**Background**

Fighting robots are a fast-selling toy for children of five and up, who play on the living-room floor. We want an infrared-controlled boxing robot on two wheels, with its own handheld controller. We make plastic toys. Our toolroom builds two-plate moulds, and final assembly is by hand with screwdrivers and hand presses.

**Goals**

- On command the robot drives forward, steers, and punches with either fist.
- It runs at 0.6 m/s or more. A fist moves at 1.5 m/s or more and reaches at least 100 mm from the robot's centre.
- Blows knock armour off. A child puts it back without tools.
- The robot obeys whichever way it faces, and gives light and sound.
- Robot and controller cost at most US$9 ex works, without cells, at 200,000 sets a year.

**Constraints**

- Standing robot: at most 210 mm wide, 110 mm long and 160 mm high.
- Controller: at most 140 x 95 x 35 mm over its keys, for small hands.
- Both together, with cells: at most 450 g.
- The robot runs at 4.5 V on household alkaline cells to IEC 60086 and draws 4.8 W when running.
- Cells can be reached only with a tool, and the fastener stays with its cover. A reversed cell must do no harm.
- Each wheel withstands the 90 N pull of EN 71-1.
- A fist withstands a 10 N push from the front at its tip, and the head a 30 N push at the brow.
- Robot and controller survive a drop of 900 mm onto a hard floor.

# The design

**1. What a bout asks of the robot**

The robot may weigh about 290 g with cells, the controller about 72 g. The main cases are a fast run, a punch, a 90 N pull on a wheel, 10 N on a fist and 30 N on the brow. The brow is 61 mm above the waist, so that push puts 30 × 61 = 1.8 N m on the waist joint. Armour is the opposite case: it must let go.

**2. Punching with the wheels**

A motor in each arm is the obvious layout. It adds two motors of 15 g each, gears, bridges and wires through moving shoulders. The two wheel motors already use most of the 4.8 W, and the US$9 leaves little for more. A sprung arm has to be cocked after each blow.

So the arms hang loose and the wheels turn against each other. The whole robot spins, both arms fly out, and when the spin is braked the leading forearm swings on.

- Wheels 54 mm across at 247 rpm give 0.70 m/s.
- On a track of 85 mm that is 0.70 / 0.0425 = 16.5 rad/s, or 2.6 turns a second.
- At 90 mm radius the outward pull is 16.5² × 0.09 = 24 m/s², 2.5 times gravity. This lifts the arms by an estimated 43 degrees.
- The fist tip then lies about 123 mm from the centre, and 112 mm with the elbow fully bent. It moves at 1.8 to 2.0 m/s.

**3. Two motors above one axle line**

Motors end to end would move each gear train out by at least 13.65 mm. The track grows to 112 mm, the spin falls to 2.0 turns a second, and a bent arm strikes at 1.4 m/s, which is too slow. Two FA-130 motors therefore lie side by side across the robot, facing opposite ways. One case moulding serves both ends, and so does each cover and gear.

Three spur stages of module 0.5 give 32/9 × (32/10)² = 36.4:1.

- At 73% efficiency, 1.1 mN m from the motor becomes 29 mN m at the wheel; the current limit allows 40.
- If the skid carries a third of the weight at a friction of 0.4, drag is 0.4 N, or about 5 mN m a wheel. The rest spins the robot up.
- The last mesh carries 40 / 8 = 5 N on 3 mm of face, about 18 MPa at the pinion's tooth root.

Acetal and nylon alternate through the train, so no gear meshes with its own material. The axles turn in greased bores of the acetal case and cover; at 247 rpm ball bearings would only add cost. A collar on each steel axle takes the 90 N pull against the cover.

**4. Keeping a tall boxer on two wheels**

Three AA cells lie crosswise behind the axle, 17 mm above the floor. In the chest, at about 90 mm, their 69 g would raise the centre of mass by 69/290 × 73 = 17 mm. Lengthwise they would make the tail at least 8 mm longer. A hollow skid under the battery door carries the tail.

There is no front skid, and the robot tips forward at an estimated 2 m/s². The firmware must ramp a straight run down over 0.6 s, which is 1.2 m/s². Only a spin, whose wheel forces cancel, is braked hard.

**5. Arms that fly, stop and take a knock**

The shoulder swings 60 degrees and the elbow 33, both on 2 mm steel pins between moulded stops. The upper arm is glass-filled nylon, 6.2 mm thick and cored from behind. With 10 N on the fist tip, 87 mm from the shoulder, its cored section sees about 870 N mm / 17.6 mm³ = 50 MPa, taken all as bending. ABS yields at about 45 MPa and would have nothing in hand there. The shoulder mount is acetal, pressed on a peg and screwed between the torso's halves.

**6. Armour that has to come off**

Chest and back plates sit on tapered pegs only 2.5 mm long and are free after about 1 mm. Straight pegs would hold until fully drawn. Each shoulder shell rests on its arm by a seat 2 mm deep, held by a 0.5 mm pip, so a level blow tips it off. Fist caps catch on the forearms with long tabs and come off by hand. Shells, caps and forearm halves each fit left and right, which saves moulds.

**7. Hearing the controller from every side**

A receiver in the chest would be blind from behind. It sits at the top of the head, looking up through a dark, infrared-clear panel whose frosted inside scatters light down onto it. A 23 mm speaker fires through slots in the chest, and a red and a blue LED light the belt badge.

**8. Cells, wires and the controller**

- A 1.1 A fuse, a slide switch and a reverse-polarity MOSFET guard the robot's supply. Plastic keepers stand up to 0.7 mm ahead of each plus contact: a nub of 0.8 mm reaches it, a flat minus end does not.
- Five plugs on the main board, no two alike, prevent crossed leads. The upper body's leads are 90 mm longer than their runs, so it can lie beside the chassis while they are plugged in. The arms carry no wire.
- The controller uses two AAA cells, because AA cells would thicken it by 4 mm. One silicone mat serves three keys and a steering rocker. A foot under the rocker carries its pivot load to the board, so only one side closes.

**9. How the pieces are made**

- Shells, armour, wheels and keys: injection-moulded ABS, mostly 1.5 mm thick, with draft to suit two-plate moulds; edge-gated, except the base shell.
- Gears: moulded, fed by a direct sprue. Gearbox cases, covers and shoulder mounts: moulded acetal. Upper arms: moulded glass-filled nylon.
- Lens, crown and controller window: moulded polycarbonate. Tyres: moulded TPE.
- Only the shoulder shell, shoulder mount, upper arms and fist cap need slides.
- Axles and shoulder pins: cold-headed steel, knurled and nickel plated.
- Contacts: stamped spring steel. Cell springs: coiled wire.
- Key mat: pressed silicone on carbon pills.
- Three circuit boards: etched FR4 with placed parts.
- Bought: motors, switch, speaker, receiver, LEDs, plugs, dowel pins, screws and nuts.

**10. Order of assembly and service**

1. Press pinions on the bare motors and output gears on the axles; load, grease and close the gearbox.
2. Fit contacts and door nut in the chassis, then gearbox and main board.
3. Build the torso face down, close it round the collar's hooks, and add switch, badge and base shell.
4. Plug in the leads and screw the base together.
5. Press on both wheels against each other; the axles meet in the middle.
6. Fit cells, door, arms and armour.
7. Build the controller in its front shell, solder the two cell leads with the shells side by side, and close it.

The owner opens only the two cell doors, each with one captive screw. Base and controller open with screws for repair.

**11. Check against the brief**

- Drive, steer, punch: provided; punching to be tested.
- Speed: met by calculation, 0.70 m/s against 0.6.
- Fist speed and reach: to be tested; calculated as at least 1.8 m/s and 112 mm if the spin lifts the arms by 43 degrees.
- Armour: refitting needs no tools. Release is to be tested: about 3 N for a seated shoulder shell, but perhaps 0.8 N with all play taken up, and about 2 N for the plates.
- Obeys from all sides: to be tested. Light and sound: met by the badge's LEDs and the chest speaker.
- Robot size: met, 188 x 98 x 140 mm of 210 x 110 x 160. Controller: met, about 120 x 82 x 31 mm over the keys, of 140 x 95 x 35.
- Mass: not shown. The budget is 362 g, but the pieces may add up to about 405 g, only a tenth under 450; sum them from the model and weigh a first set.
- Power: three LR6 cells give the 4.5 V, met. 4.5 V × 1.07 A = 4.8 W running is an estimate with nothing in hand; about 5.2 W for moments with both motors stalled, without sound. Measure both with the speaker's 0.2 A added and the fuse warm.
- Cell access: met; each door opens by a screw that a nylon washer keeps in it. Reversed cell: met by keepers and MOSFET.
- 90 N on a wheel: to be tested; the press fit decides.
- 10 N on a fist: to be tested. 30 N on the brow and the 900 mm drop: to be tested.
- Cost: not costed. Passive arms, shared left and right pieces and moulded bearings serve it. Parts, moulding and labour must be priced at 200,000 sets against the US$9.
- Hand assembly: open. Screwdrivers and presses do most of it, but leads are soldered, and visor, speaker and receiver glued; the buyer must be asked whether the line can do both.

Open weak spots: the robot relies on firmware to stop without tipping and to cut a drive after 10 s. That firmware isn't in the model yet; it must be proved on the robot, or a front skid and a thermal cut-out added. Not every door nut sits tight in its pocket, so a stop stands behind each. Steep shut-offs in the collar, crown and torso moulds may flash as they wear, so they need replaceable inserts.

design.py (build123d, millimetres) builds the pieces and their assembly, and ends with product, the parts list, where each made piece names the folder of its shop programs. Part 1 of 3:

FILE: design.py
"""Robo Kombat Tornado: an infrared-controlled boxing robot on two wheels, with its controller."""

import functools
import math
from collections import namedtuple

from build123d import *


# Mouldings and their screws
WALL, RIB, DRAFT, LEAST_DRAFT, SHUT_OFF = 1.5, 1.2, 1, 0.6, 3
SLIP, GRIP = 0.1, 0.1  # play a side where pieces nest; interference where they are pressed
KNURL_GRIP = 0.04  # on the plain shank; a rolled knurl is 0.2 larger across and isn't drawn
SCREW_D, LONG_SCREW, SHORT_SCREW, MOUNT_SCREW = 2.3, 8, 6, 12  # thread-forming
PILOT_D, CLEAR_D, BOSS_D, WELL_D = 1.8, 2.7, 4.8, 5.2
DOOR_SCREW_D, DOOR_SCREW_L, NUT_FLATS, NUT_H, WASHER_T = 2.5, 6, 5, 2, 0.5  # ISO 7045 M2.5 in an ISO 4032 nut
PIN_D, PIN_BORE, DOWEL_D = 2, 2.2, 2
BOARD_T = 1.2
FAR = 200  # reach of trimming bodies

# Wheels
AXLE_Z, TRACK, TYRE_W = 27, 85, 12
TYRE_RIBS, TREAD, TYRE_STRETCH = 108, 0.45, 0.55
RIM_R, BEAD_H, BEAD_W = 23.2, 0.7, 3
DISC_R, DISC_RISE, HUB_CAP_D, DISC_RING_R = 22.4, 4.4, 8, 18.5
WHEEL_SPOKES, WHEEL_HUB_D, WHEEL_HUB_X, WHEEL_WALL = 6, 6, 40, 1.25
AXLE_D, JOURNAL_D, AXLE_PLAY, AXLE_END, AXLE_CHAMFER = 3, 3.5, 0.15, 47.5, 0.3  # the wheel's knurl passes the journal's bearing
AXLE_COLLAR_D, AXLE_COLLAR_T = 5.2, 1.2

# Base shell: the hips run across the robot, the trunk rises from the chassis to the collar
SEAM_Z = AXLE_Z
HIP_HALF, HIP_FOOT_Z = 48, 25
HIP_FRONT, HIP_TOP, HIP_REAR = (34.6, 30.2), (57.3, 56.8), (41, 30.2)  # in the middle, and at the fender's edge
APRON_EDGE = [(0, 12.5), (19.7, 15), (28, 17.7), (35.8, 22.6), (41.8, 30.2), (45, 40), (46.1, 50), (46.9, 60)]
APRON_BACK_Y = -22  # the skirt hangs below the seam ahead of this
PANEL, PANEL_RISE, PANEL_BORDER = [(21.5, 9), (9.5, 46)], 1.1, (1.4, 0.5)  # the border's width and rise
HIP_PAD = [(42, -1), (43.8, 5), (43.2, 18), (38, 25)]
HIP_PAD_Z = 58.2
TUB_HALF, TUB_Y, TUB_MID_Y, TUB_FULL = 35, (-29.5, 61.5), 16, (12, 8)
TRUNK = [(SEAM_Z, TUB_HALF, -28, TUB_Y[1], TUB_MID_Y, 2.4, TUB_FULL[1]), (38, 34.9, -27.5, 59.5, 14, 2.3, 4.5), (49, 35.9, -26.6, 54.5, 12, 2.1, 2.8)]
SHELL_SCREWS = [(26, -21.5), (-26, -21.5), (19.5, 48), (-19.5, 48)]
SHELL_SCREW_Z, SPIGOT = 35, 1
SHELL_GATE = (0, 36, 63.8)  # a level pad on the deck
GEAR_WINDOW = [(12.8, -7.4), (28.2, -7.4), (29.8, -4.5), (29.8, 7), (12.8, 7)]
WIRE_WINDOW = [(6, 11), (6, 18), (13, 18), (13, 30)]

# Chassis
FLOOR_Z, FLOOR_EDGE = 7, 1.2
RAMP_Y, RAMP_RISE = -4, 6
LIP_HALF, LIP_Y, LIP_Z = 18.5, -32, 10.3
BULKHEAD_Y, BULKHEAD_Z = 11.3, 25
MAIN_BOARD_Z, MAIN_BOARD_Y = 31, 32
MAIN_BOARD = [(29, -10), (29, 10.5), (15.5, 10.5), (15.5, 21)]
MAIN_BOARD_SCREWS = [(25, 6.5), (-25, 6.5)]

# Cell bays: IEC 60086 LR6 (14.5 x 50.5 at most) and LR03 (10.5 x 44.5 at most)
Bay = namedtuple("Bay", "cells pitch room cell_d cell_l nub_d plus door lap ear ear_d tab_x tab_turn tab")
Tab = namedtuple("Tab", "width thick hook root")
AA = Bay(3, 15.6, 15, 14.3, 50.3, 5.1, 1, 2.4, 1.3, (11.5, -29.2), 12.5, 14, 0, Tab(14, 2, 2.2, 4.6))
AAA = Bay(2, 11.8, 11, 10.3, 44.3, 3.7, -1, WALL, 3.5, (-31.5, 0), 8, 6, -90, Tab(7, RIB, 1.8, RIB))
BAY_Y = 31.8
NUB_H, KEEPER = 1.2, 0.45  # with draft and play the keepers stand 0.7 ahead of a contact: a nub of 0.8 reaches it, a reversed cell doesn't
CONTACT, CONTACT_T, CONTACT_R, TAIL_W, TAIL_L = 9, 0.4, 0.5, 2.4, 5.7
BARBS, BARB, BARB_L, BARB_BITE = (-3, 0), 0.3, 2, 0.15
SPRING_D, SPRING_WIRE, SPRING_COILS, SPRING_FITTED, SPRING_FREE = 3.7, 0.4, 4, 4.3, 7.6
DOOR_GAP, EAR_BOSS_D, EAR_SINK, EAR_BLEND = 0.2, 8, 2.3, 2
EAR_SEAT_Z = EAR_SINK + RIB + WASHER_T
NUT_Z = EAR_SEAT_Z + WALL
NUT_FLOAT, TIP_ROOM, NUT_RIB_H = 0.7, 3, 7  # a stop behind each door's nut keeps it in its pocket, and leaves room for the screw's tip
NUT_STOP_Z = NUT_Z + NUT_H + NUT_FLOAT
SKID_Y, SKID = 14, (4.5, 6.3)

# Gearbox, in its own plane: X along the robot, Y up from the axle, Z outward
MODULE, MOTOR_TEETH, PINION_TEETH, WHEEL_TEETH = 0.5, 9, 10, 32
SHIFT, BACKLASH = 0.35, 0.14
STAGE = MODULE * (PINION_TEETH + WHEEL_TEETH) / 2
FIRST_STAGE = MODULE * (MOTOR_TEETH + WHEEL_TEETH) / 2
DOGLEG = 2.2  # the second gear stands aside for the motor's pinion
SECOND_PIN = (DOGLEG, math.sqrt(STAGE**2 - DOGLEG**2))
FIRST_PIN = (0, 2 * SECOND_PIN[1])
MOTOR_SPREAD = 8.6
MOTOR_AT = (-MOTOR_SPREAD, FIRST_PIN[1] - math.sqrt(FIRST_STAGE**2 - MOTOR_SPREAD**2))
RATIO = (WHEEL_TEETH / MOTOR_TEETH) * (WHEEL_TEETH / PINION_TEETH) ** 2
MOTOR_D, MOTOR_FLATS, MOTOR_L = 20.1, 15.1, 25  # size FA-130
MOTOR_NOSE, MOTOR_TAIL, MOTOR_SHAFT, ROTOR_L = (6.15, 1.7), (10, 2.3), 9.4, 38
MOTOR_FACE = (MOTOR_L + MOTOR_TAIL[1]) / 2
TERMINAL, TERMINAL_PITCH = (2, 1.6, 0.4), 6
PLATE_Z = MOTOR_FACE + SLIP
GEAR_W, PINION_W, THRUST, END_PLAY = 2.5, 4, 0.4, 0.15
FIRST_GEAR_Z, SECOND_GEAR_Z, OUTPUT_Z = 17.2, 20.6, 23.9  # inner faces of the wheels
MOTOR_PINION_W, PINION_BORE_L = 7.5, 6.5
MOTOR_PINION_Z = MOTOR_FACE + MOTOR_SHAFT - PINION_BORE_L
OUTPUT_W, OUTPUT_HUB_D, OUTPUT_L = 3, 6.4, 5.4
AXLE_COLLAR_Z = OUTPUT_Z + OUTPUT_L
THRUST_Z = AXLE_COLLAR_Z + AXLE_COLLAR_T + END_PLAY
COVER_Z = SECOND_GEAR_Z + GEAR_W + PINION_W + END_PLAY
CHAMBER_R, PINION_ROOM_R, SPACER_D = 8.85, 3.5, 3.8
GEAR_PIN_L, GEAR_PIN_Z, GATE_PAD, GATE_PAD_D = 14, 14.9, (4.5, 0), 3.2
CASE_SCREW, COVER_SCREWS = (16.2, 3), [(11.8, 21), (-11.8, 3)]
BEARING_D, BEARING_END, KEY_HALF, KEY_T = 6.2, 39.5, 7, 2

# Waist collar: a ribbed cone that dips toward the belt badge, under a level step
COLLAR_Y, COLLAR_Z, COLLAR_TILT = 10, 59.3, 7
COLLAR = [(35.5, 0), (35.2, 1.8), (33.4, 2.5), (27, 6.9)]
COLLAR_RIBS, COLLAR_RIB_H = 96, 0.35
STEP_Y, STEP_R, WAIST_Z = 8, 22.5, 70
COLLAR_SCREWS, COLLAR_SCREW_Z = [(17, 12), (-17, 12), (0, -5.5)], 62
HOOK_X, HOOK_L, HOOK_T, HOOK_REACH, WAIST_FLOOR = 9, 12, 2.4, 2.2, 3
NECK_SLOT = (12.8, 6.4)  # passes the head's five-way plug
BEAM_T, BEAM_Z, CROSS_BEAMS = 2.2, 63.2, (-3.4, 11.4)  # under the neck
SWITCH_Y, SWITCH_Z, SWITCH_EARS, SWITCH_TRAVEL = 24, 62, 19, 3
SWITCH_BODY, SWITCH_STEM, SWITCH_PLATE_T, SWITCH_PIN_PITCH, SWITCH_PIN_L = (12, 6, 5), (2.4, 2.4, 5.8), 0.5, 4, 2.5
KNOB, SLIDER_PLATE, OVER_TRAVEL = (4.6, 4.6, 2.5), (10.4, 6.4, 1), 0.3

# Belt badge, facing the viewer: X across, Y up, Z forward
BADGE_Z, BADGE_LEAN, BADGE_BACK, BADGE_FACE = 60.8, 14, 13.5, 24.7
BADGE_FOOT, BADGE_RIM, BADGE_WINDOW = (20.2, 18, 10.7, 7.8), (16.6, 15.4, 9.8, 8.5), (13.3, 12, 8.1, 6.4)  # half sizes, half flats
BADGE_BEVEL, BADGE_SINK, LENS_FLANGE = 4, 0.9, 1.2
BADGE_RELIEF = [(56, BADGE_BACK), (51, 19.5), (30, 19.5)]  # clears the motors
BADGE_SCREW = (17.3, 58.6)
LAMP_BOARD, LAMP_PEG, LAMP_PEG_D = [(14, 57), (14, 69), (8, 75.5)], (10.3, 61), 2

# Torso and head: X across, Y up, Z forward from the seam
TORSO_Y = 4
CHEST = [(0, [(15.5, WAIST_Z), (17, 78), (19, 98), (19.5, 108), (16, 111.5)]),
         (8.5, [(15, 70.2), (16.5, 78.1), (18.4, 98), (18.9, 107.6), (15.6, 111.1)]),
         (14, [(8, 73), (12, 80), (14.5, 98), (14.5, 106), (12, 109)])]
HEAD = [(0, 108.5), (11, 109.3), (17, 113.5), (19.2, 120), (17.8, 127.5), (13.3, 134), (6.5, 135.9), (0, 136.2)]
HEAD_LEVELS, HEAD_FOCUS = ((0, 1, 1), (5, 0.98, 0.98), (9.5, 0.92, 0.93), (13.5, 0.79, 0.82)), 114  # depth, share of width and height
NAPE_LEVELS = (*HEAD_LEVELS[:3], (13, 0.79, 0.81), (15.3, 0.6, 0.63), (16.4, 0.38, 0.42))
NECK = (12, 5, 8)  # the way of the wires
CREST, CREST_RISE = [(4, 127.3), (7, 133), (7, 140)], 0.7
CROWN_Y, CROWN_Z, CROWN_LEAN = 131.6, 8.4, 20  # the crest's top panel: its foot, and its half length there
EAR_FIN, EAR_FIN_W = [(12.2, 133), (18.4, 125.6), (20, 127.6), (18.4, 132), (13.8, 138), (12.6, 137.8)], 6
CHEEK = [(0, [(11, 110), (15, 111), (21.5, 118.8), (19.8, 125.5), (15, 122), (11, 117)]),
         (8, [(10.2, 110.2), (14, 111.3), (19.6, 119.2), (18, 124.6), (15.1, 121.8), (11.1, 116.9)]),
         (15, [(10.4, 110.8), (12.2, 111.6), (12.4, 117), (15.6, 121.2), (15.2, 121.5), (10.8, 117.2)])]
BROW, CHIN, FACE_Z = [(0, 127.4), (4.3, 127.4), (11.3, 129.5), (10, 131.4), (0, 131.4)], [(5.6, 109.6), (4.2, 113.6)], 15
VISOR = [(7.9, 117.4), (14.2, 125.6), (11.4, 129), (4.2, 127), (0, 127)]
VISOR_Y, VISOR_TABS, VISOR_RIDGE, VISOR_PEG = 120.8, (12, 16), 14.2, (3.5, 115)
RECEIVER, RECEIVER_Y, RECEIVER_LEG = (6.2, 7, 5), 134.4, 6  # it looks up through the crown
BELLY = [(5, 73.4), (7.6, 76), (6, 79.4)]
TORSO_SCREWS, MOUNT_EYE, MOUNT_EYE_R, MOUNT_PEG = [(9, 79.8), (-9, 79.8)], (7.5, 104.8), 3.2, (14, 99.5)
SPEAKER_D, SPEAKER_T, SPEAKER_Y, GRILLE_SLOTS = 23, 5, 92.5, 6
SPINE_Y, SPINE_PITCH, SPINE_REACH, SPINE_PEG_D = 90, 5, 11, 3.4

# Chest and back plates, in the torso's plane
PEG, PEG_D, PEG_L, PEG_TAPER, SOCKET_D, SOCKET_L, SLIT = (32.5, 95), 3, 2.5, 6, 4.8, 7, 1.1
PLATE_T, PLATE_R = 1.6, 57
CHEST_ROWS = [(66, 16), (80, 19.5), (97, 23), (106.3, 22), (109.7, 19.5)]
BACK_ROWS = [(66, 17), (80, 20), (92, 21.5), (106.3, 20.5), (109.7, 18.5)]
PLATE_SIDE = [(22.6, 71), (29.2, 79.6), (31.4, 81), (30.6, 82.8), (33.7, 90.3), (34.5, 94), (30.5, 94.5), (27, 92.6), (23.6, 95.5), (21.3, 102), (20.3, 108), (20.3, 113.6), (17.6, 113.6), (12.5, 111.6), (12.5, 109.7)]
CHEST_HEM, BACK_HEM = [(11, 79.7), (17.6, 71.8)], [(4, 76), (7, 80), (12, 80), (17.6, 72.5)]
SHIELD, SHIELD_RISE, SHIELD_PAD = [(15.4, 69), (26.2, 88.6), (24.2, 91.4), (18.6, 96), (17.6, 103), (15.4, 105.6)], 0.5, [(7.6, 81.2), (5.8, 83.4)]
PLATE_SLIT, PLATE_WING = [(23, 79), (24.6, 78.8), (29.6, 88.7), (28, 89.3)], [(22.3, 72.4), (29.4, 82.4), (32.4, 90.3)]

# Shoulder and upper arm, in the torso's plane
SHOULDER, ARM_MID, ELBOW = (42, 123), (55.8, 109.8), (64.8, 94.5)
SHOULDER_RANGE, ARM_ROOT = 60, -39
ARM_D, ARM_HEAD_T, ARM_EYE_R, ARM_ROOT_L, ARM_GROOVE = 6.2, 6.6, 4.2, 9, 1.4
HORN_DROP, HORN_H, BLADE_X, BLADE = 0.7, 3.2, 29.8, (2.4, 5.6)
FORK_GAP, FORK_R, FORK_T = 7, 7.5, 3.7
MOUNT_T, MOUNT_BEAM = 4, (95.5, 108)  # the beam passes through the torso's side
MOUNT_RIBS = [[(44, 120), (43.8, 111.5), (37, 101.5), (21, 98.5)], [(40.6, 120), (38.4, 110.5), (34, 106.8), (21, 105.4)]]
MOUNT = [(MOUNT_EYE[0], 101.8), (14, MOUNT_BEAM[0]), (22, MOUNT_BEAM[0]), (28, 96.5), (31, 95.5), (34.4, 94), (43.8, 108), (47.2, 113.8), (45.5, 117), (38, 116), (35, 110), (22, MOUNT_BEAM[1]), (MOUNT_EYE[0], MOUNT_BEAM[1])]
LEDGE = [(21, 84), (21, MOUNT_BEAM[0] - SLIP / 2), (15, MOUNT_BEAM[0] - SLIP / 2), (15, 92), (16.4, 84)]
PIN_HEAD, SHOULDER_PIN_L = (3.6, 0.7), 13.5

# Shoulder shell: rows of height, inner x, outer x, half depth at each
PAULDRON = [(92, 19.6, 81.6, 24.5, 11), (101, 19.9, 75, 23.3, 11), (110, 20.5, 68.2, 21.9, 11), (119, 22.2, 61.2, 19.8, 10.8), (127, 24.6, 54.6, 17.1, 10.3), (133.4, 26.4, 49, 13.7, 9.3), (137.6, 27.6, 45.2, 10.2, 8)]
PAULDRON_CORNERS, PAULDRON_TIP = (2, 4.5, 4.5, 2), 66.7
PAULDRON_EDGE = [(-10, 109.6), (20, 109.6), (31, 94.2), (33.8, 93), (36.4, 94.4), (45, 112), (47.3, 114.8), (50.5, 115.4), (64, 111.2), (90, 111.2)]
PAULDRON_NOTCH = [(16.2, 90), (15, 113), (11.7, 113), (11.4, 118), (8.6, 118), (7.8, 133.6)]
PAULDRON_RIB, PAULDRON_RIB_Y = [(28.2, 136.6), (28.3, 138.6), (32.8, 138.6), (34, 139.8), (45, 139.8), (57.2, 127.8), (59.6, 122.6), (59.7, 120.2), (44.5, 136.6)], 5
PAULDRON_CREASE = [(46, 15.85, 112), (49.5, 11.9, 126), (62, 10.9, 111.2)]  # a facet between the flap and the outer panel
TONGUE, TONGUE_Z, RAIL_Y = (1, 4.4), 124.4, 4.5
SEAT_H, SEAT_FLARE, HEEL_X = 2, (8, 35), 48.7  # the blade's gabled head lies in a shallow seat, out of which a level blow lifts the shell
PIP_Z, PIP_D, PIP_H, PIP_RAMP = 126.6, 2.4, 0.5, 40  # the shell, 6 g, lets go of it at about 3 N

# Forearm and fist: X fore and aft, Y outward, Z up the arm from the elbow
ELBOW_TILT, ELBOW_REST, ELBOW_RANGE = 15, 25, 33
KNUCKLE_R, KNUCKLE_W, KNUCKLE_CHEEK, ELBOW_PIN_L = 3.4, 7.6, (4.2, 4.2), 14
BLOCK_X, BLOCK_W, HEEL_L = (5.3, 10), 4.8, 7.5
FOREARM = [(-39, 17, 18.3, 14.6), (-31, 16.9, 18.2, 14.6), (-23, 15.5, 17.6, 14.4), (-16, 12.9, 16.4, 13.8), (-10.5, 9.9, 14.6, 12.4), (-6, 7.2, 12.4, 10.4)]  # z, inner, outer, half depth
FOREARM_FLAT, FOREARM_DOWEL_Z = 13.2, -21.4
FOREARM_SCREWS = [(-11.4, 0, 12.6), (-31.2, 6, 16)]  # at elbow and wrist: z, and how far outside the seam the bosses meet and the pilot ends
BAND_Z, BAND_DIP, BAND_TOP, BAND_FOOT = (-30.6, -40.5), 5.6, (19.8, 22.4, 19.3), (18.9, 20.2, 18.4)  # it dips toward the body
FIST = [(-59, 8.6, -0.4, 3), (-57.5, 12, 5, 7), (-54.4, 14.3, 9.6, 10.5), (-49.7, 16, 13.6, 13.4), (-44.5, 17.1, 16.5, 15.2), (-39.5, 17.5, 18, 15.9)]
FIST_WALL, FIST_SEAM_Y, FINGER_GAPS, GROOVE = 2, -0.8, (-11, -5.6, 0, 5.6, 11), 1
GUARD_PANEL, PAD_RISE = [(0, -57), (6, -51), (10, -40)], 0.5
TAB = [(-39, -10, 9.5, 1.6, 2.7), (-30, -9.6, 8.8, 1.35, 2.4), (-12, -7, 5.8, 1, 1.4)]  # z, edges, thickness at edge and crown
TAB_END = [(-12, -16.4), (12, -12)]
THUMB = [(-9, -40), (-8.6, -44.4), (-7, -46.2), (-4, -46.2), (-2.4, -44.4), (-2, -40), (-2.4, -20), (-6.6, -20.6)]
CATCH_Z, CATCH = -19, (4, 2.4, 0.7)

# Controller: X across, Y up, Z toward the player
PAD_AT, PAD_FRONT, PAD_BACK, PAD_BACK_WALL = (-157, 6), 9, 19, 1.3
PAD = [(0, 17.7), (13.2, 17.2), (26.2, 13.4), (37, 4.3), (48.3, 0), (58.1, 6), (60.2, 17), (56.7, 42.5), (49.8, 64), (42.8, 74), (32.5, 77), (24, 75.9), (13, 72.9), (0, 71.6)]
PAD_EDGE, GRIP_LINE, GRIP_STEP = (3.5, 7), [(25.4, 10), (52.6, 64)], 0.4
PAD_SCREWS, PAD_SCREW_Z, PAD_BAY_Y = [(17.5, 64), (-17.5, 64), (41, 20.5), (-41, 20.5)], -2, 36
PAD_NUT, TUBE_NOTCH_W = (AAA.ear[0], PAD_BAY_Y + AAA.ear[1]), 6
PAD_PORTS, PAD_PORT = [(37.5, 47), (37.5, 41)], 3
PUNCH_AT, PUNCH_D, DISH_D = (32.5, 62), 19.2, 23.6
FORWARD_AT, FORWARD_D = (-20, 41.7), 16
ROCKER_AT, ROCKER, ROCKER_DOME, ROCKER_TILT = (26, 41.7), (13, 6), 7.5, 8.5
ROCKER_FOOT, ROCKER_SLOT = (1, 6), (3.4, 7)  # a foot through the mat to the board, so that only one side closes
KEY_FOOT, KEY_TOP, KEY_GAP, KEY_TRAVEL, KEY_FLANGE, KEY_LUG, SYMBOL = 4.2, 11.5, 0.25, 1.1, 1, 2, 0.3
FIST_SYMBOL = [(-1, -6.3), (4.4, -2.6), (5, 1.6), (2.2, 4.6), (0.6, 1.8), (-2.4, 2.4), (-6.2, -1.4)]
INDICATOR_AT, INDICATOR_HOLE = (0, 64.6), 3.4
WINDOW, WINDOW_FOOT, WINDOW_HALF = [(23.6, 75.3), (19, 77.4), (13, 80.4), (6.5, 81.7), (0, 82)], 68, 5
EMITTER_Y = 71.5
PAD_BOARD_Z, PAD_BOARD_SCREWS = -1.4, [(19, 54), (-19, 54)]
PAD_BOARD_RESTS = [(32.5, 62), (21, 37.5)]
PAD_BOARD = [(40, 35), (40, 67), (23, 67), (23, 59), (12, 59), (12, 67), (5, 67), (5, 71.3)]
MAT = [(39.5, 36), (39.5, 67), (26.5, 67), (26.5, 58.5), (14.5, 58.5), (14.5, 47)]
MAT_T, DOME_D, DOME_HEAD_D, DOME_WEB = 1, 8.4, 4.4, 0.6
PILL_D, PILL_T, PILL_GAP = 3, 0.5, 0.8  # a key closes its contact 0.3 before the end of its travel

# Plugs on the main board, no two alike: JST series, ways and place
SERIES = {"PH": (2, 3.9, 4.5, 8), "XH": (2.5, 4.9, 5.75, 9.8)}  # pitch, length over one way, width, mated height
PLUG_ROW = -5.5
PLUGS = {"supply": ("XH", 2, (24, PLUG_ROW)), "switch": ("PH", 2, (10, 16.5)), "lamp": ("PH", 3, (-17, PLUG_ROW)), "motor": ("PH", 4, (11.5, PLUG_ROW)), "head": ("PH", 5, (-5, PLUG_ROW))}

# Wires, 26 and 30 AWG, and their pads on the small boards
POWER_WIRE, SIGNAL_WIRE, BEND = 1.1, 0.7, 3.3
LAMP_PADS, PAD_BOARD_PADS = [(3.2 * (1 - k), 64) for k in range(3)], [(-7, 49.8), (-10.5, 49.8)]
PAD_WIRE_LOOPS = [(18, 35, -4.8), (14, 56, -3.9)]  # the controller's plus and minus lead: where each turns, runs back and lies


def tan(degrees):
    return math.tan(math.radians(degrees))


def polar(radius, degrees, about=(0, 0)):
    return about[0] + radius * math.cos(math.radians(degrees)), about[1] + radius * math.sin(math.radians(degrees))


def flipped(points):
    return [(-x, y) for x, y in reversed(points)]


def both(half):
    """A whole outline from its right half."""
    return [*half, *(p for p in flipped(half) if p[0])]


def oblong(at, width, height):
    return [(at[0] + u * width / 2, at[1] + v * height / 2) for u, v in ((-1, -1), (1, -1), (1, 1), (-1, 1))]


def beside(before, point, after, by):
    """A corner of a line, moved to the line's left."""
    a, b = (Vector(*point) - Vector(*before)).normalized(), (Vector(*after) - Vector(*point)).normalized()
    way = (a + b) * (by / (1 + a.dot(b)))
    return point[0] - way.Y, point[1] + way.X


def inset(points, by):
    following = [*points[1:], points[0]]
    turn = math.copysign(1, sum(a[0] * b[1] - a[1] * b[0] for a, b in zip(points, following)))
    return [beside(a, p, b, by * turn) for a, p, b in zip([points[-1], *points], points, following)]


def stroke(line, width):
    """The outline of a bar along a bent line."""
    ends = [tuple(2 * p - q for p, q in zip(*pair)) for pair in (line[:2], line[:-3:-1])]
    run = [ends[0], *line, ends[1]]
    left, right = ([beside(*run[k:k + 3], side * width / 2) for k in range(len(line))] for side in (1, -1))
    return right + left[::-1]


def oval(half, y0, y1, mid=0, n0=2.5, n1=None, count=48):
    """Points of a full oval, widest at mid; n is 2 for an ellipse and more for a squarer end."""
    points = []
    for k in range(count):
        u, v = polar(1, 360 * k / count - 90)
        reach, n = (y1 - mid, n1 or n0) if v > 0 else (mid - y0, n0)
        r = (abs(u) ** n + abs(v) ** n) ** (-1 / n)
        points.append((half * r * u, mid + reach * r * v))
    return points


def ring(points, z=0):
    return Wire.make_polygon([(x, y, z) for x, y in points])


def curve(points, z=0, like=None):
    """A smooth closed line; curves that are lofted together take their spacing from one outline."""
    steps = [math.dist(a, b) for a, b in zip(like, [*like[1:], like[0]])] if like else [1] * len(points)
    return Wire([Edge.make_spline([Vector(x, y, z) for x, y in points], periodic=True, parameters=[sum(steps[:k]) for k in range(len(steps) + 1)])])


def prism(points, z0, z1, draft=DRAFT):
    """An outline at z0, drawn to z1 with its draft."""
    if not draft:
        return Solid.extrude(Face(ring(points, z0)), (0, 0, z1 - z0))
    return Solid.make_loft([ring(points, z0), ring(inset(points, abs(z1 - z0) * tan(draft)), z1)], ruled=True)


def post(at, d, z0, z1, draft=DRAFT):
    """A round post or core pin, d across at z0."""
    plane, length = Plane((*at, z0), x_dir=(1, 0, 0), z_dir=(0, 0, z1 - z0)), abs(z1 - z0)
    return Solid.make_cone(d / 2, d / 2 - length * tan(draft), length, plane) if draft else Solid.make_cylinder(d / 2, length, plane)


def across(points, half=FAR):
    """An outline in Y and Z, drawn along X."""
    return Plane.YZ * prism(points, -half, half, 0)


def through(points, y0=-FAR, y1=FAR):
    """An outline in X and Z, drawn along Y."""
    return Plane.XZ * prism(points, -y1, -y0, 0)


def slab(z0, z1):
    return prism(oblong((0, 0), 2 * FAR, 2 * FAR), z0, z1, 0)


def cut(*bodies):
    add(list(bodies), mode=Mode.SUBTRACT)


def screw_boss(at, tip, root, floor, within=None):
    """A boss for a thread-forming screw, its pilot hole cored down to floor."""
    boss = post(at, BOSS_D, tip, root, -LEAST_DRAFT)
    add(boss & within if within else boss)
    cut(post(at, PILOT_D, tip, floor, LEAST_DRAFT))


def dowel_peg(at, root=0, end=-2):
    """A locating peg that points down, with a lead-in."""
    add([post(at, DOWEL_D, root, end, LEAST_DRAFT), post(at, DOWEL_D - 2 * (root - end) * tan(LEAST_DRAFT), end, end - 0.5, 30)])


def dowel_socket(at, depth):
    cut(post(at, DOWEL_D + 2.5 * SLIP, 0, depth, LEAST_DRAFT))


def well_body(at, mouth, end, grow=0):
    return post(at, WELL_D + 2 * (RIB + grow), end + grow * math.copysign(1, end - mouth), mouth, -LEAST_DRAFT)


def screw_well(at, mouth, end, within=None):
    """A tube from the outside to end, whose floor takes a screw's head."""
    add(well_body(at, mouth, end) & within if within else well_body(at, mouth, end))
    cut(post(at, WELL_D, end - math.copysign(WALL, end - mouth), mouth, -LEAST_DRAFT), post(at, CLEAR_D, end, mouth, 0))


FRONT = Plane.XZ.location
TORSO = Pos(0, TORSO_Y, 0) * FRONT
DECK = Pos(0, COLLAR_Y, COLLAR_Z) * Rot(COLLAR_TILT, 0, 0)
ROBOT_BAY = Pos(0, BAY_Y, FLOOR_Z)
PAD_BAY = Pos(0, PAD_BAY_Y, -PAD_BACK)


# ---- Base ----

@functools.cache
def hips(wall=0):
    """Apron and fenders: arches from the skirt over the wheels, fullest in the middle."""
    arches = []
    for k in range(-3, 4):
        x, out = (HIP_HALF + wall / 10) * k / 3, abs(k / 3)
        front, top, rear = (a + (b - a) * out**n - wall for (a, b), n in ((HIP_FRONT, 2), (HIP_TOP, 2), (HIP_REAR, 3)))
        knee, lean, hem = HIP_FOOT_Z + 0.56 * (top - HIP_FOOT_Z), 0.5, FLOOR_Z - wall
        at = lambda y, z: Vector(x, y, z)
        arches.append(Wire([Edge.make_line(at(-front - lean, hem), at(-front, HIP_FOOT_Z)),
                            Edge.make_bezier(at(-front, HIP_FOOT_Z), at(lean - front, knee), at(-0.56 * front, top), at(0, top)),
                            Edge.make_bezier(at(0, top), at(0.56 * rear, top), at(rear - lean, knee), at(rear, HIP_FOOT_Z)),
                            Edge.make_line(at(rear, HIP_FOOT_Z), at(-front - lean, hem))]))
    return Solid.make_loft(arches)


@functools.cache
def trunk(wall=0):
    """The tail, which rises from the chassis's rim to the round deck of the collar."""
    rows = [curve(oval(half - wall, y0 + wall, y1 - wall * (1 + 0.1 * k), mid, n0, n1, 72), z) for k, (z, half, y0, y1, mid, n0, n1) in enumerate(TRUNK)]
    r = COLLAR[0][0] + SLIP - wall
    return Solid.make_loft([*rows, DECK * curve(oval(r, -r, r, 0, 2, 2, 72), -wall)])


@functools.cache
def base_body(wall=0):
    panel = hips(wall - PANEL_RISE) & through(inset(both(PANEL), wall), y1=APRON_BACK_Y)
    if not wall:
        panel = panel.fuse(hips(-PANEL_BORDER[1]) & through(both([(x + PANEL_BORDER[0], z) for x, z in PANEL]), y1=APRON_BACK_Y))
    return hips(wall).fuse(panel).fuse(trunk(wall)).fuse(prism(inset(both(HIP_PAD), wall), 45, HIP_PAD_Z - wall, 15))


@functools.cache
def under_shell():
    """All that lies below the shell's lower edge."""
    x, z = APRON_EDGE[-1]
    edge = Edge.make_spline([Vector(u, FAR, v) for u, v in [*flipped(APRON_EDGE[1:]), *APRON_EDGE]])
    frame = Wire.make_polygon([(u, FAR, v) for u, v in ((x, z), (FAR, z), (FAR, -FAR), (-FAR, -FAR), (-FAR, z), (-x, z))], close=False)
    behind = across([(APRON_BACK_Y, -FAR), (FAR, -FAR), (FAR, SEAM_Z), (APRON_BACK_Y, SEAM_Z)])
    return Solid.extrude(Face(Wire([edge, *frame.edges()])), (0, -2 * FAR, 0)).fuse(behind)


def octagon(size, grow=0):
    x, y, flat_x, flat_y = size
    x, y, flat_x, flat_y = x + grow, y + grow, flat_x + 0.4 * grow, flat_y + 0.4 * grow
    return both([(flat_x, BADGE_Z - y), (x, BADGE_Z - flat_y), (x, BADGE_Z + flat_y), (flat_x, BADGE_Z + y)])


def leaning(points, z, lean=BADGE_LEAN):
    """An outline on a plane parallel to the badge's face."""
    return Wire.make_polygon([(x, y, z - (y - BADGE_Z) * tan(lean)) for x, y in points])


def badge_notch(back):
    """The place of the belt badge, open upward; its floor follows the bezel's bevel."""
    def open_top(size, play):
        foot = octagon(size, play)[:2]
        return both([*foot, (foot[1][0] + 0.4, BADGE_Z + 25)])

    foot, rim = open_top(BADGE_FOOT, SLIP), open_top(BADGE_RIM, 3 * SLIP)
    return FRONT * Solid.make_loft([leaning(foot, back - SLIP / 2, LEAST_DRAFT), leaning(foot, BADGE_FACE - BADGE_BEVEL), leaning(rim, BADGE_FACE), leaning(rim, 2 * BADGE_FACE)], ruled=True)


def gearbox_seat():
    """Notches in the seam that take the axle bearings and their keys."""
    return Pos(0, 0, AXLE_Z) * (Plane.YZ * post((0, 0), BEARING_D + SLIP, -TRACK / 2, TRACK / 2, 0)).fuse(across(oblong((0, 0), 2 * KEY_HALF + SLIP, KEY_T + SLIP), TRACK / 2))


SHELL_NOTCH = BADGE_BACK - 4


def make_base_shell():
    with BuildPart() as shell:
        add(base_body())
        cut(base_body(WALL))
        cut(under_shell())
        # walls of the wheel wells, standing on the chassis's rim
        for side in (1, -1):
            add(prism(oblong((side * (TUB_HALF - WALL / 2 - SLIP), 0), WALL - 2 * SLIP, FAR), SEAM_Z, WAIST_Z, -LEAST_DRAFT) & base_body(WALL / 2))
        cut(gearbox_seat())
        for at in SHELL_SCREWS:
            screw_boss(at, SHELL_SCREW_Z, COLLAR_Z, SHELL_SCREW_Z + LONG_SCREW + 1.5, within=base_body(WALL / 2))
        # deck under the collar
        cut(badge_notch(SHELL_NOTCH))
        cut(*(prism(window, HIP_TOP[0] - 3, WAIST_Z, 0) for window in (GEAR_WINDOW, flipped(GEAR_WINDOW), both(WIRE_WINDOW))))
        add(post(SHELL_GATE[:2], 4.4, SHELL_GATE[2], SHELL_GATE[2] - 2, -10))
        for at in COLLAR_SCREWS:
            add(well_body(at, SEAM_Z, COLLAR_SCREW_Z) & DECK * slab(-WALL / 2, FAR))
            cut(post(at, WELL_D, COLLAR_SCREW_Z - WALL, COLLAR_Z - 6, -DRAFT), post(at, CLEAR_D, COLLAR_SCREW_Z, COLLAR_Z, 0))
    return shell.part


def bay_sizes(bay):
    """Half the length between the contacts, half the room's width, and the height of the cells' axes over the door's outside."""
    return (bay.cell_l + SPRING_FITTED) / 2, (bay.pitch * (bay.cells - 1) + bay.room) / 2, bay.door + bay.room / 2


def cell_rows(bay):
    return [bay.pitch * (k - (bay.cells - 1) / 2) for k in range(bay.cells)]


def bay_vault(bay, wall, end):
    """The room of the cells grown by wall, its roof rounded over the outer cells."""
    _, half, axis = bay_sizes(bay)
    r, y, foot = bay.room / 2 + wall, cell_rows(bay)[-1], half + wall + axis * tan(DRAFT)
    at = lambda u, v: Vector(-FAR, u, v)
    roof = [Edge.make_three_point_arc(*(at(side * polar(r, a, (y, axis))[0], polar(r, a, (y, axis))[1]) for a in (DRAFT, 45, 90))) for side in (1, -1)]
    corner = polar(r, DRAFT, (y, axis))
    sides = Wire.make_polygon([at(*corner), at(foot, 0), at(-foot, 0), at(-corner[0], corner[1])], close=False)
    vault = Solid.extrude(Face(Wire([*roof, Edge.make_line(at(-y, axis + r), at(y, axis + r)), *sides.edges()])), (2 * FAR, 0, 0))
    return vault & prism(oblong((0, 0), 2 * end, FAR), 0, 2 * bay.room, LEAST_DRAFT)


def door_sizes(bay):
    length, half, _ = bay_sizes(bay)
    return length + CONTACT_T + RIB + bay.lap, half + WALL


def door_face(bay, grow=0):
    """The door's outline with its screw ear."""
    (x, y), r = bay.ear, bay.ear_d / 2
    root = (x, 0) if y else (0, y)
    with BuildSketch(mode=Mode.PRIVATE) as face:
        RectangleRounded(*(2 * (half + grow) for half in door_sizes(bay)), 1.5 + grow)
        SlotCenterPoint(((x + root[0]) / 2, (y + root[1]) / 2), bay.ear, 2 * (r + grow))
        fillet(face.vertices().sort_by_distance((x, y, 0))[2:4], EAR_BLEND - grow)
    return face.sketch.face()


def door_tabs(bay):
    """The places of the two tabs, on the edge opposite the screw; Y points away from the door."""
    return [Rot(0, 0, bay.tab_turn) * Pos(side * bay.tab_x, door_sizes(bay)[0 if bay.tab_turn else 1], 0) for side in (1, -1)]


def contact_places(bay):
    """Side, middle and width of each contact: an end contact at each end of the chain of cells, and links between."""
    rows = cell_rows(bay)
    links = [((-1) ** k, (a + b) / 2, bay.pitch + CONTACT) for k, (a, b) in enumerate(zip(rows, rows[1:]))]
    return [(-1, rows[0], CONTACT), *links, ((-1) ** (bay.cells - 1), rows[-1], CONTACT)]


def door_tab_pockets(bay):
    width, _, hook, _ = bay.tab
    return [at * prism(oblong((0, hook / 2 + 0.3), width + 1, hook + 0.8), bay.door - SLIP, bay.door + 2 * WALL, 0) for at in door_tabs(bay)]


def door_tab_ways(bay):
    width, thick, hook, _ = bay.tab
    reach = RIB + hook + 0.6
    return [at * prism(oblong((0, -reach / 2), width + 1, reach), 0, bay.door + thick + 0.3, 0) for at in door_tabs(bay)]


def hexagon(at, flats):
    return [polar(flats / math.sqrt(3), a, at) for a in range(0, 360, 60)]


def cell_bay(bay, place):
    """A cell bay in a floor: vault, door seat, slots for the contacts, and a boss with the door's nut behind its floor."""
    length, _, axis = bay_sizes(bay)
    nut_top = NUT_Z + NUT_H
    add(place * bay_vault(bay, RIB, length + CONTACT_T + RIB + 0.3))
    add(place * Solid.extrude(door_face(bay, WALL), (0, 0, bay.door + WALL)))
    if bay.door > WALL:
        add([place * at * prism(oblong((0, bay.tab.hook), bay.tab.width + 1, bay.tab.hook + RIB), RIB, bay.door - SLIP, 0) for at in door_tabs(bay)])
    add([place * post(bay.ear, EAR_BOSS_D + 2 * (DOOR_GAP + RIB), WALL, NUT_Z), place * post(bay.ear, EAR_BOSS_D + 0.4, NUT_Z, nut_top + 0.4)])
    cut(place * Solid.extrude(door_face(bay, DOOR_GAP), (0, 0, bay.door)))
    cut(place * bay_vault(bay, 0, length - KEEPER))
    for a, b in zip(cell_rows(bay), cell_rows(bay)[1:]):
        add(place * prism(oblong((0, (a + b) / 2), bay.cell_l - 8, 1), axis + 2, bay.door + bay.room + RIB / 2, -DRAFT))
    for side, y, width in contact_places(bay):
        top, back = axis + CONTACT / 2, CONTACT_T + SLIP / 2
        open_by = top * tan(LEAST_DRAFT)
        slot = [(side * (length + x), z) for x, z in ((-open_by, 0), (back + open_by, 0), (back, top), (0, top))]
        cut(place * through(slot, y - width / 2 + BARB_BITE, y + width / 2 - BARB_BITE))
        cut(place * prism(oblong((side * (length - 0.85), y), 2.3, width - 1.8), 0, top, LEAST_DRAFT))
        if width == CONTACT:
            cut(place * prism(oblong((side * (length + CONTACT_T - 0.85), y), 1.9, TAIL_W + 0.7), top, 2 * bay.room, LEAST_DRAFT))
    cut(*(place * room for room in [*door_tab_ways(bay), *door_tab_pockets(bay)]))
    cut(place * post(bay.ear, EAR_BOSS_D + 2 * DOOR_GAP, bay.door, EAR_SEAT_Z), place * post(bay.ear, DOOR_SCREW_D + 0.4, 0, NUT_Z, 0))
    flats = NUT_FLATS - 2 * KNURL_GRIP
    cut(place * prism(hexagon(bay.ear, flats), NUT_Z, nut_top, 0), place * prism(hexagon(bay.ear, flats), nut_top, nut_top + 0.4, -30))


@functools.cache
def tub(wall=0):
    """The chassis: a tub whose floor rises toward the front, with a lip under the apron."""
    plan = lambda z, less: curve(oval(TUB_HALF - less, TUB_Y[0] + less, TUB_Y[1] - less, TUB_MID_Y, *TUB_FULL, 72), z)
    floor, lean = FLOOR_Z + wall, wall + (SEAM_Z - FLOOR_Z) * tan(1.2 * DRAFT)
    body = Solid.make_loft([plan(floor, lean + FLOOR_EDGE / (1 + wall)), plan(floor + FLOOR_EDGE / (1 + wall), lean), plan(SEAM_Z, wall)], ruled=True)
    radius = ((TUB_Y[0] - RAMP_Y) ** 2 + RAMP_RISE**2) / (2 * RAMP_RISE)
    ramp = across(oblong((RAMP_Y - radius / 2, floor), radius, radius)) - Plane.YZ * post((RAMP_Y, floor + radius - 0.1), 2 * radius, -FAR, FAR, 0)
    lip = inset(oblong((0, (LIP_Y + APRON_BACK_Y) / 2), 2 * LIP_HALF, APRON_BACK_Y - LIP_Y), wall)
    return body.cut(ramp).fuse(prism(lip, SEAM_Z, LIP_Z + wall))


def make_chassis():
    with BuildPart() as chassis:
        add(tub())
        cut(tub(WALL))
        # bulkheads tie the side walls together beside the axle bearings
        add([prism(oblong((0, side * BULKHEAD_Y), FAR, 1), BULKHEAD_Z, FLOOR_Z, -LEAST_DRAFT) & tub(WALL / 2) for side in (1, -1)])
        cell_bay(AA, ROBOT_BAY)
        cut(gearbox_seat())
        # screw wells for the shell, two in the floor and two in the roof of the bay
        inside = tub(WALL / 2).fuse(slab(SEAM_Z - 1, FAR)).cut(ROBOT_BAY * bay_vault(AA, RIB / 2, FAR / 4))
        for at in SHELL_SCREWS:
            screw_well(at, FLOOR_Z if at[1] < 0 else SEAM_Z - 8, SHELL_SCREW_Z, within=inside)
            add(post(at, WELL_D + 2 * RIB, SHELL_SCREW_Z, SHELL_SCREW_Z + SPIGOT))
            cut(post(at, BOSS_D + 2 * SLIP, SHELL_SCREW_Z, SHELL_SCREW_Z + SPIGOT, -10))
        roof = FLOOR_Z + AA.door + AA.room + RIB
        for x, y in MAIN_BOARD_SCREWS:
            screw_boss((x, MAIN_BOARD_Y + y), MAIN_BOARD_Z, roof - RIB / 2, roof)
            add(post((x * 0.6, MAIN_BOARD_Y - 1), 2.4, MAIN_BOARD_Z, roof - RIB / 2, -DRAFT))
    return chassis.part


def door(bay):
    """A cell door: two tabs hook over the floor, and a screw, sunk in the ear, holds the other end."""
    (width, thick, hook, root), z = bay.tab, bay.door
    extrude(door_face(bay), z, dir=(0, 0, 1))
    tab = [(-root, z), (hook, z), (hook, z + 0.75 * thick), (0, z + thick), (-RIB, z + thick)]
    add([at * across(tab, width / 2) for at in door_tabs(bay)])
    add(post(bay.ear, EAR_BOSS_D - 2 * SLIP, z, EAR_SINK + RIB, SHUT_OFF))
    cut(post(bay.ear, WELL_D + 0.3, 0, EAR_SINK), post(bay.ear, DOOR_SCREW_D + 0.3, 0, EAR_SEAT_Z, 0))


def skid(wall=0):
    """The oval foot under the door, on which the robot's tail slides."""
    rows = [(AA.door if wall else 0, 1), (-0.55 * FLOOR_Z, 0.84), (wall / 3 - 0.88 * FLOOR_Z, 0.6), (wall - FLOOR_Z, 0.42 if wall else 0.3)]
    return Solid.make_loft([Wire([Edge.make_ellipse(SKID[0] * f - 0.8 * wall, SKID[1] * f - 0.8 * wall, Plane((0, SKID_Y, z)))]) for z, f in rows])


def make_battery_door():
    with BuildPart() as lid:
        door(AA)
        add(skid())
        cut(skid(WALL))
    return lid.part


def contact_outline(width, tail):
    """Each corner with its radius; barbs on both edges bite into the slot."""
    x, y = width / 2 - BARB, CONTACT / 2
    barbs = [(*corner, SLIP) for v in BARBS for corner in ((x, v - BARB), (x + BARB, v), (x + BARB, v + BARB), (x, v + BARB_L))]
    half = [(x, -y, CONTACT_R), *barbs, (x, y, CONTACT_R), *((TAIL_W / 2, v, CONTACT_R) for v in (y, y + TAIL_L) if tail)]
    return [*half, *((-u, v, r) for u, v, r in reversed(half))]


def contact(width, tail=False):
    corners = contact_outline(width, tail)
    with BuildPart() as plate:
        with BuildSketch() as blank:
            Polygon(*(corner[:2] for corner in corners), align=None)
            for x, y, r in corners:
                fillet(blank.vertices().sort_by_distance((x, y, 0))[0], r)
        extrude(amount=CONTACT_T)
    return plate.part


def make_end_contact():
    return contact(CONTACT, tail=True)


def make_cell_link():
    return contact(AA.pitch + CONTACT)


def make_controller_cell_link():
    return contact(AAA.pitch + CONTACT)


def make_cell_spring():
    # the envelope of the coil as it is fitted
    with BuildPart() as spring:
        with BuildSketch():
            Circle(SPRING_D / 2)
            Circle(SPRING_D / 2 - SPRING_WIRE, mode=Mode.SUBTRACT)
        extrude(amount=SPRING_FITTED)
    return spring.part


# ---- Wheels: Z points outward from the middle of the tread ----

def bead(play=0):
    """The ridge round the rim that keeps the tyre on."""
    return [(RIM_R - play, -BEAD_W / 2 - BEAD_H), (RIM_R + BEAD_H - play, -BEAD_W / 2), (RIM_R + BEAD_H - play, BEAD_W / 2), (RIM_R - play, BEAD_W / 2 + BEAD_H)]


def wheel_section(wall=0):
    """The wheel's outer half section, or the room inside it: rim and domed disc."""
    half, lean = TYRE_W / 2, 0.06
    if wall:
        rim = [(RIM_R - wall + 0.15, 0.3 - half), (RIM_R - wall - 0.05, half - 0.6 - wall)]
    else:
        rim = [(RIM_R - lean, 0.3 - half), *bead(), (RIM_R - lean, half - 0.8), (DISC_R, half - 0.6)]
    crown, r = half + DISC_RISE - wall, HUB_CAP_D / 2
    cap = [(r, crown - 0.1), (0, crown - 0.1)] if wall else [(r, crown - 0.1), (r - 0.5, crown - 0.5), (0, crown - 0.5)]
    return Plane.XZ * Face(Wire([Edge.make_tangent_arc(cap[0], (1, -0.07), rim[-1]), *Wire.make_polygon([*cap, (0, 0.3 - half), *rim], close=False).edges()]))


def make_wheel():
    crown, hub_end = TYRE_W / 2 + DISC_RISE, WHEEL_HUB_X - TRACK / 2
    with BuildPart() as wheel:
        revolve(wheel_section(), Axis.Z)
        revolve(wheel_section(WHEEL_WALL), Axis.Z, mode=Mode.SUBTRACT)
        # a fine ring runs round the disc
        cut(Solid.revolve(wheel_section() - wheel_section(0.3), 360, Axis.Z) & post((0, 0), 2 * DISC_RING_R + 0.8, TYRE_W / 2, crown, 0) - post((0, 0), 2 * DISC_RING_R - 0.8, 0, crown, 0))
        add(post((0, 0), WHEEL_HUB_D, hub_end, crown - WHEEL_WALL + 0.2, -DRAFT))
        spoke = prism(oblong((RIM_R / 2 + 1, 0), RIM_R - 2, 1), 1, crown, -DRAFT) & Solid.revolve(wheel_section(WHEEL_WALL / 2), 360, Axis.Z)
        with PolarLocations(0, WHEEL_SPOKES, 180 / WHEEL_SPOKES):
            add(spoke)
        cut(post((0, 0), AXLE_D - KNURL_GRIP, hub_end, AXLE_END - TRACK / 2, 0), post((0, 0), AXLE_D + 0.6, hub_end, hub_end + 0.5, 40), post((0, 0), 2, 0, crown - 2, 0))
    return wheel.part


def make_tyre():
    half, pitch = TYRE_W / 2, 360 / TYRE_RIBS
    with BuildPart() as tyre:
        with BuildSketch():
            Polygon(*(polar(AXLE_Z - depth, pitch * (k + share)) for k in range(TYRE_RIBS) for share, depth in ((-0.22, 0), (0.22, 0), (0.5, TREAD))), align=None)
        extrude(amount=half, both=True)
        with BuildSketch(Plane.XZ):
            Polygon((0, -half), (RIM_R - TYRE_STRETCH, -half), *bead(TYRE_STRETCH), (RIM_R - TYRE_STRETCH, half), (0, half), align=None)
        revolve(axis=Axis.Z, mode=Mode.SUBTRACT)
    return tyre.part


def axle_profile():
    """From the middle of the robot outward: pilot, the gear's seat, collar, journal and the wheel's seat."""
    r, journal, collar, c = AXLE_D / 2, JOURNAL_D / 2, AXLE_COLLAR_D / 2, AXLE_CHAMFER
    cone, z0, z1 = (journal - r) / tan(30), AXLE_COLLAR_Z, AXLE_COLLAR_Z + AXLE_COLLAR_T
    return [(0, END_PLAY), (r - c, END_PLAY), (r, END_PLAY + c), (r, OUTPUT_Z - cone), (journal, OUTPUT_Z), (journal, z0),
            (collar - 0.2, z0), (collar, z0 + 0.2), (collar, z1 - 0.2), (collar - 0.2, z1), (journal, z1),
            (journal, WHEEL_HUB_X - cone), (r, WHEEL_HUB_X), (r, AXLE_END - c), (r - c, AXLE_END), (0, AXLE_END)]


def make_axle():
    """The two axles meet end to end, so that the wheels are pressed on against each other."""
    with BuildPart() as axle:
        with BuildSketch(Plane.XZ):
            Polygon(*axle_profile(), align=None)
        revolve(axis=Axis.Z)
    return axle.part


# ---- Gearbox ----

def gear_face(teeth, shift):
    """Involute teeth of 20 degrees, one of them on +X."""
    pitch = MODULE * teeth / 2
    base, root, tip = pitch * math.cos(math.radians(20)), pitch + MODULE * (shift - 1.25), pitch + MODULE * (shift + (0.8 if shift > 0 else 1))
    involute = lambda r: math.sqrt(max(r * r / base**2 - 1, 0)) - math.acos(min(base / r, 1))
    half = lambda r: math.degrees((MODULE * (math.pi / 2 + 2 * shift * tan(20)) - BACKLASH / 2) / (2 * pitch) + involute(pitch) - involute(r))
    radii = [root + (tip - root) * k / 4 for k in range(5)]
    flanks = [[Vector(*polar(r, 360 * k / teeth + side * half(r))) for r in radii[::-side]] for k in range(teeth) for side in (-1, 1)]
    edges = [e for a, b in zip(flanks, [*flanks[1:], flanks[0]]) for e in (Edge.make_spline(a), Edge.make_line(a[-1], b[0]))]
    return Face(Wire(edges))

def make_motor_pinion():
    """It is pressed on until the shaft meets the floor of its bore."""
    with BuildPart() as pinion:
        extrude(gear_face(MOTOR_TEETH, SHIFT), MOTOR_PINION_W)
        cut(post((0, 0), PIN_D - KNURL_GRIP, 0, PINION_BORE_L, 0), post((0, 0), PIN_D + 0.5, 0, 0.4, 40))
    return pinion.part


def compound_gear():
    with BuildPart() as gear:
        extrude(gear_face(WHEEL_TEETH, -SHIFT), GEAR_W)
        extrude(gear_face(PINION_TEETH, SHIFT), GEAR_W + PINION_W)
        add([post((0, 0), SPACER_D, 0, -THRUST, 0), post(GATE_PAD, GATE_PAD_D, 0, -THRUST, 20)])
        cut(post((0, 0), PIN_D + 1.5 * SLIP, -THRUST, GEAR_W + PINION_W, 0))
    return gear.part


def make_first_gear():
    return compound_gear()


def make_second_gear():
    return compound_gear()


def make_output_gear():
    """It goes on from the axle's inner end, hub first, up to the collar."""
    with BuildPart() as gear:
        extrude(gear_face(WHEEL_TEETH, -SHIFT), OUTPUT_W)
        add(post((0, 0), OUTPUT_HUB_D, OUTPUT_W, OUTPUT_L))
        cut(post((0, 0), JOURNAL_D - 2 * KNURL_GRIP, 0, OUTPUT_L, 0), post((0, 0), JOURNAL_D + 0.5, OUTPUT_L, OUTPUT_L - 0.5, 40))
    return gear.part


def motor_face(at, grow):
    with BuildSketch(mode=Mode.PRIVATE) as section:
        with Locations(at):
            Circle(MOTOR_D / 2 + grow)
            Rectangle(MOTOR_FLATS + 2 * grow, 2 * MOTOR_D, mode=Mode.INTERSECT)
    return section.sketch.face()


def chamber_face(grow):
    with BuildSketch(mode=Mode.PRIVATE) as section:
        Polygon((0, 0), SECOND_PIN, FIRST_PIN, align=None)
        offset(amount=CHAMBER_R + grow)
        with Locations(MOTOR_AT):
            Circle(PINION_ROOM_R + grow)
    return section.sketch.face()


def tapered(face_of, z0, grow0, z1, grow1):
    return Solid.make_loft([Pos(0, 0, z) * face_of(grow).outer_wire() for z, grow in ((z0, grow0), (z1, grow1))], ruled=True)


MOTOR_SEATS = [MOTOR_AT, (-MOTOR_AT[0], MOTOR_AT[1])]


def terminal_window():
    return prism(oblong((MOTOR_SPREAD + MOTOR_FLATS / 2 + 1.5, MOTOR_AT[1]), 4.4, TERMINAL_PITCH + 3), 0, PLATE_Z, LEAST_DRAFT)


def make_gearbox_case():
    """Two of these meet at Z = 0 round the motors; each has a gear chamber on its outer side."""
    floor, lean = PLATE_Z + WALL, 0.14
    with BuildPart() as case:
        # motor seats under the plate, gear chamber over it
        for at in MOTOR_SEATS:
            add([tapered(lambda g: motor_face(at, g), z, SLIP + RIB + less, PLATE_Z, SLIP + RIB + 2 * lean) for z, less in ((0, lean / 2), (floor, lean))])
        add(tapered(chamber_face, PLATE_Z, RIB + lean, COVER_Z, RIB))
        for at in COVER_SCREWS:
            screw_boss(at, COVER_Z, PLATE_Z, COVER_Z - LONG_SCREW)
        # a well takes one screw's head, a boss the other's thread
        x, y = CASE_SCREW
        screw_well((x, y), PLATE_Z, 0)
        add(prism(stroke([(-x, y), (2 - x, y + 4)], 1.6), PLATE_Z, 0))
        screw_boss((-x, y), 0, PLATE_Z, PLATE_Z - RIB)
        cut(*(tapered(lambda g: motor_face(at, g), 0, SLIP + lean, PLATE_Z, SLIP) for at in MOTOR_SEATS), terminal_window())
        # gear chamber with the seats of both pins and of the axle
        cut(tapered(chamber_face, floor, -lean, COVER_Z, 0))
        # one motor's nose passes the plate; the other's shaft ends behind in a pocket
        tail_end = ROTOR_L - MOTOR_SHAFT - MOTOR_FACE + 0.5
        add(post(MOTOR_SEATS[1], PIN_D + 3.2, floor, tail_end + 0.9, 10))
        cut(post(MOTOR_AT, MOTOR_NOSE[0] + SLIP, PLATE_Z, floor, 0), post(MOTOR_SEATS[1], PIN_D + 1.2, PLATE_Z, tail_end))
        for at, z in ((FIRST_PIN, FIRST_GEAR_Z), (SECOND_PIN, SECOND_GEAR_Z)):
            add(post(at, SPACER_D + 0.1, floor, z - THRUST - END_PLAY, LEAST_DRAFT))
            cut(post(at, PIN_D + SLIP / 4, GEAR_PIN_Z, COVER_Z, -LEAST_DRAFT))
        add(post((0, 0), BEARING_D, PLATE_Z, 0))
        cut(post((0, 0), AXLE_D + AXLE_PLAY, 0, floor, -LEAST_DRAFT))
        # two ribs stand behind the battery door's nut, one on each side of its screw
        with Locations((BAY_Y + AA.ear[1], FLOOR_Z + NUT_STOP_Z - AXLE_Z)), GridLocations(TIP_ROOM + RIB, 0, 2, 1):
            add(prism(oblong((0, NUT_RIB_H / 2), RIB, NUT_RIB_H), PLATE_Z, AA.ear[0] - NUT_FLATS / 2, LEAST_DRAFT))
    return case.part


def make_gearbox_cover():
    top, hub, wall_x = COVER_Z + WALL, THRUST_Z, TUB_HALF - WALL - SLIP
    with BuildPart() as cover:
        add(Solid.extrude(Pos(0, 0, COVER_Z) * chamber_face(RIB), (0, 0, WALL)))
        add([post(at, BOSS_D + 0.8, COVER_Z, top, 0) for at in COVER_SCREWS])
        # a lip registers in the chamber, clear of the output gear
        add(tapered(chamber_face, COVER_Z, -SLIP - 0.02, COVER_Z - 1, -SLIP - 0.06) & prism(oblong((0, FIRST_PIN[1]), FAR, 2 * FIRST_PIN[1] - 2 * CHAMBER_R), 0, FAR, 0))
        cut(tapered(chamber_face, COVER_Z, -RIB, COVER_Z - 1, 0.06 - RIB))
        # axle bearing, with the key that lies in the seam of the base
        add([post((0, 0), OUTPUT_HUB_D + 2 * WALL, top, hub + RIB), post((0, 0), BEARING_D + SLIP, top, BEARING_END, LEAST_DRAFT)])
        add([prism(oblong((0, 0), 2 * KEY_HALF + 4.2, KEY_T + 0.2), top, wall_x), prism(oblong((0, 0), 2 * KEY_HALF, KEY_T), wall_x, TUB_HALF, 0)])
        cut(post((0, 0), OUTPUT_HUB_D + 0.7, COVER_Z, hub), post((0, 0), JOURNAL_D + AXLE_PLAY, BEARING_END, hub, -LEAST_DRAFT))
        add(post(FIRST_PIN, SPACER_D + 0.1, COVER_Z, FIRST_GEAR_Z + GEAR_W + PINION_W + END_PLAY))
        for at in (FIRST_PIN, SECOND_PIN):
            add(post(at, BOSS_D, top, GEAR_PIN_Z + GEAR_PIN_L + WALL))
            cut(post(at, PIN_D + SLIP / 4, GEAR_PIN_Z + GEAR_PIN_L + 0.3, PLATE_Z, -LEAST_DRAFT))
        cut(*(post(at, CLEAR_D, COVER_Z, top, 0) for at in COVER_SCREWS))
    return cover.part


# ---- Waist ----

@functools.cache
def collar_body(wall=0):
    """The collar's cone and step, without their ribs."""
    section = inset(both([(2 * COLLAR[0][0] - COLLAR[1][0], -COLLAR[1][1]), *COLLAR[1:]]), wall)[:4]
    cone = Solid.revolve(Face(Plane.XZ * ring([(0, -3), (section[0][0], -3), *section, (0, section[-1][1])])), 360, Axis.Z)
    step = post((0, STEP_Y), 2 * (STEP_R - wall), WAIST_Z - wall, COLLAR_Z - 1, -8)
    return (DECK * Rot(0, 0, -90) * cone).fuse(step)


def hook_windows():
    return [prism(oblong((side * (HOOK_X + HOOK_REACH / 2 + 0.15), TORSO_Y), HOOK_REACH + 0.4, HOOK_L + 0.6), WAIST_Z - WALL, HOOK_Z, LEAST_DRAFT) for side in (1, -1)]


HOOK_Z = WAIST_Z + WAIST_FLOOR + 1.5 * SLIP
CROSS_WALL_SLOTS = [*((side * BADGE_SCREW[0], CLEAR_D, BADGE_SCREW[1] + CLEAR_D / 2) for side in (1, -1)), (0, 12, 66.5)]  # for two screws and the lamp's wires
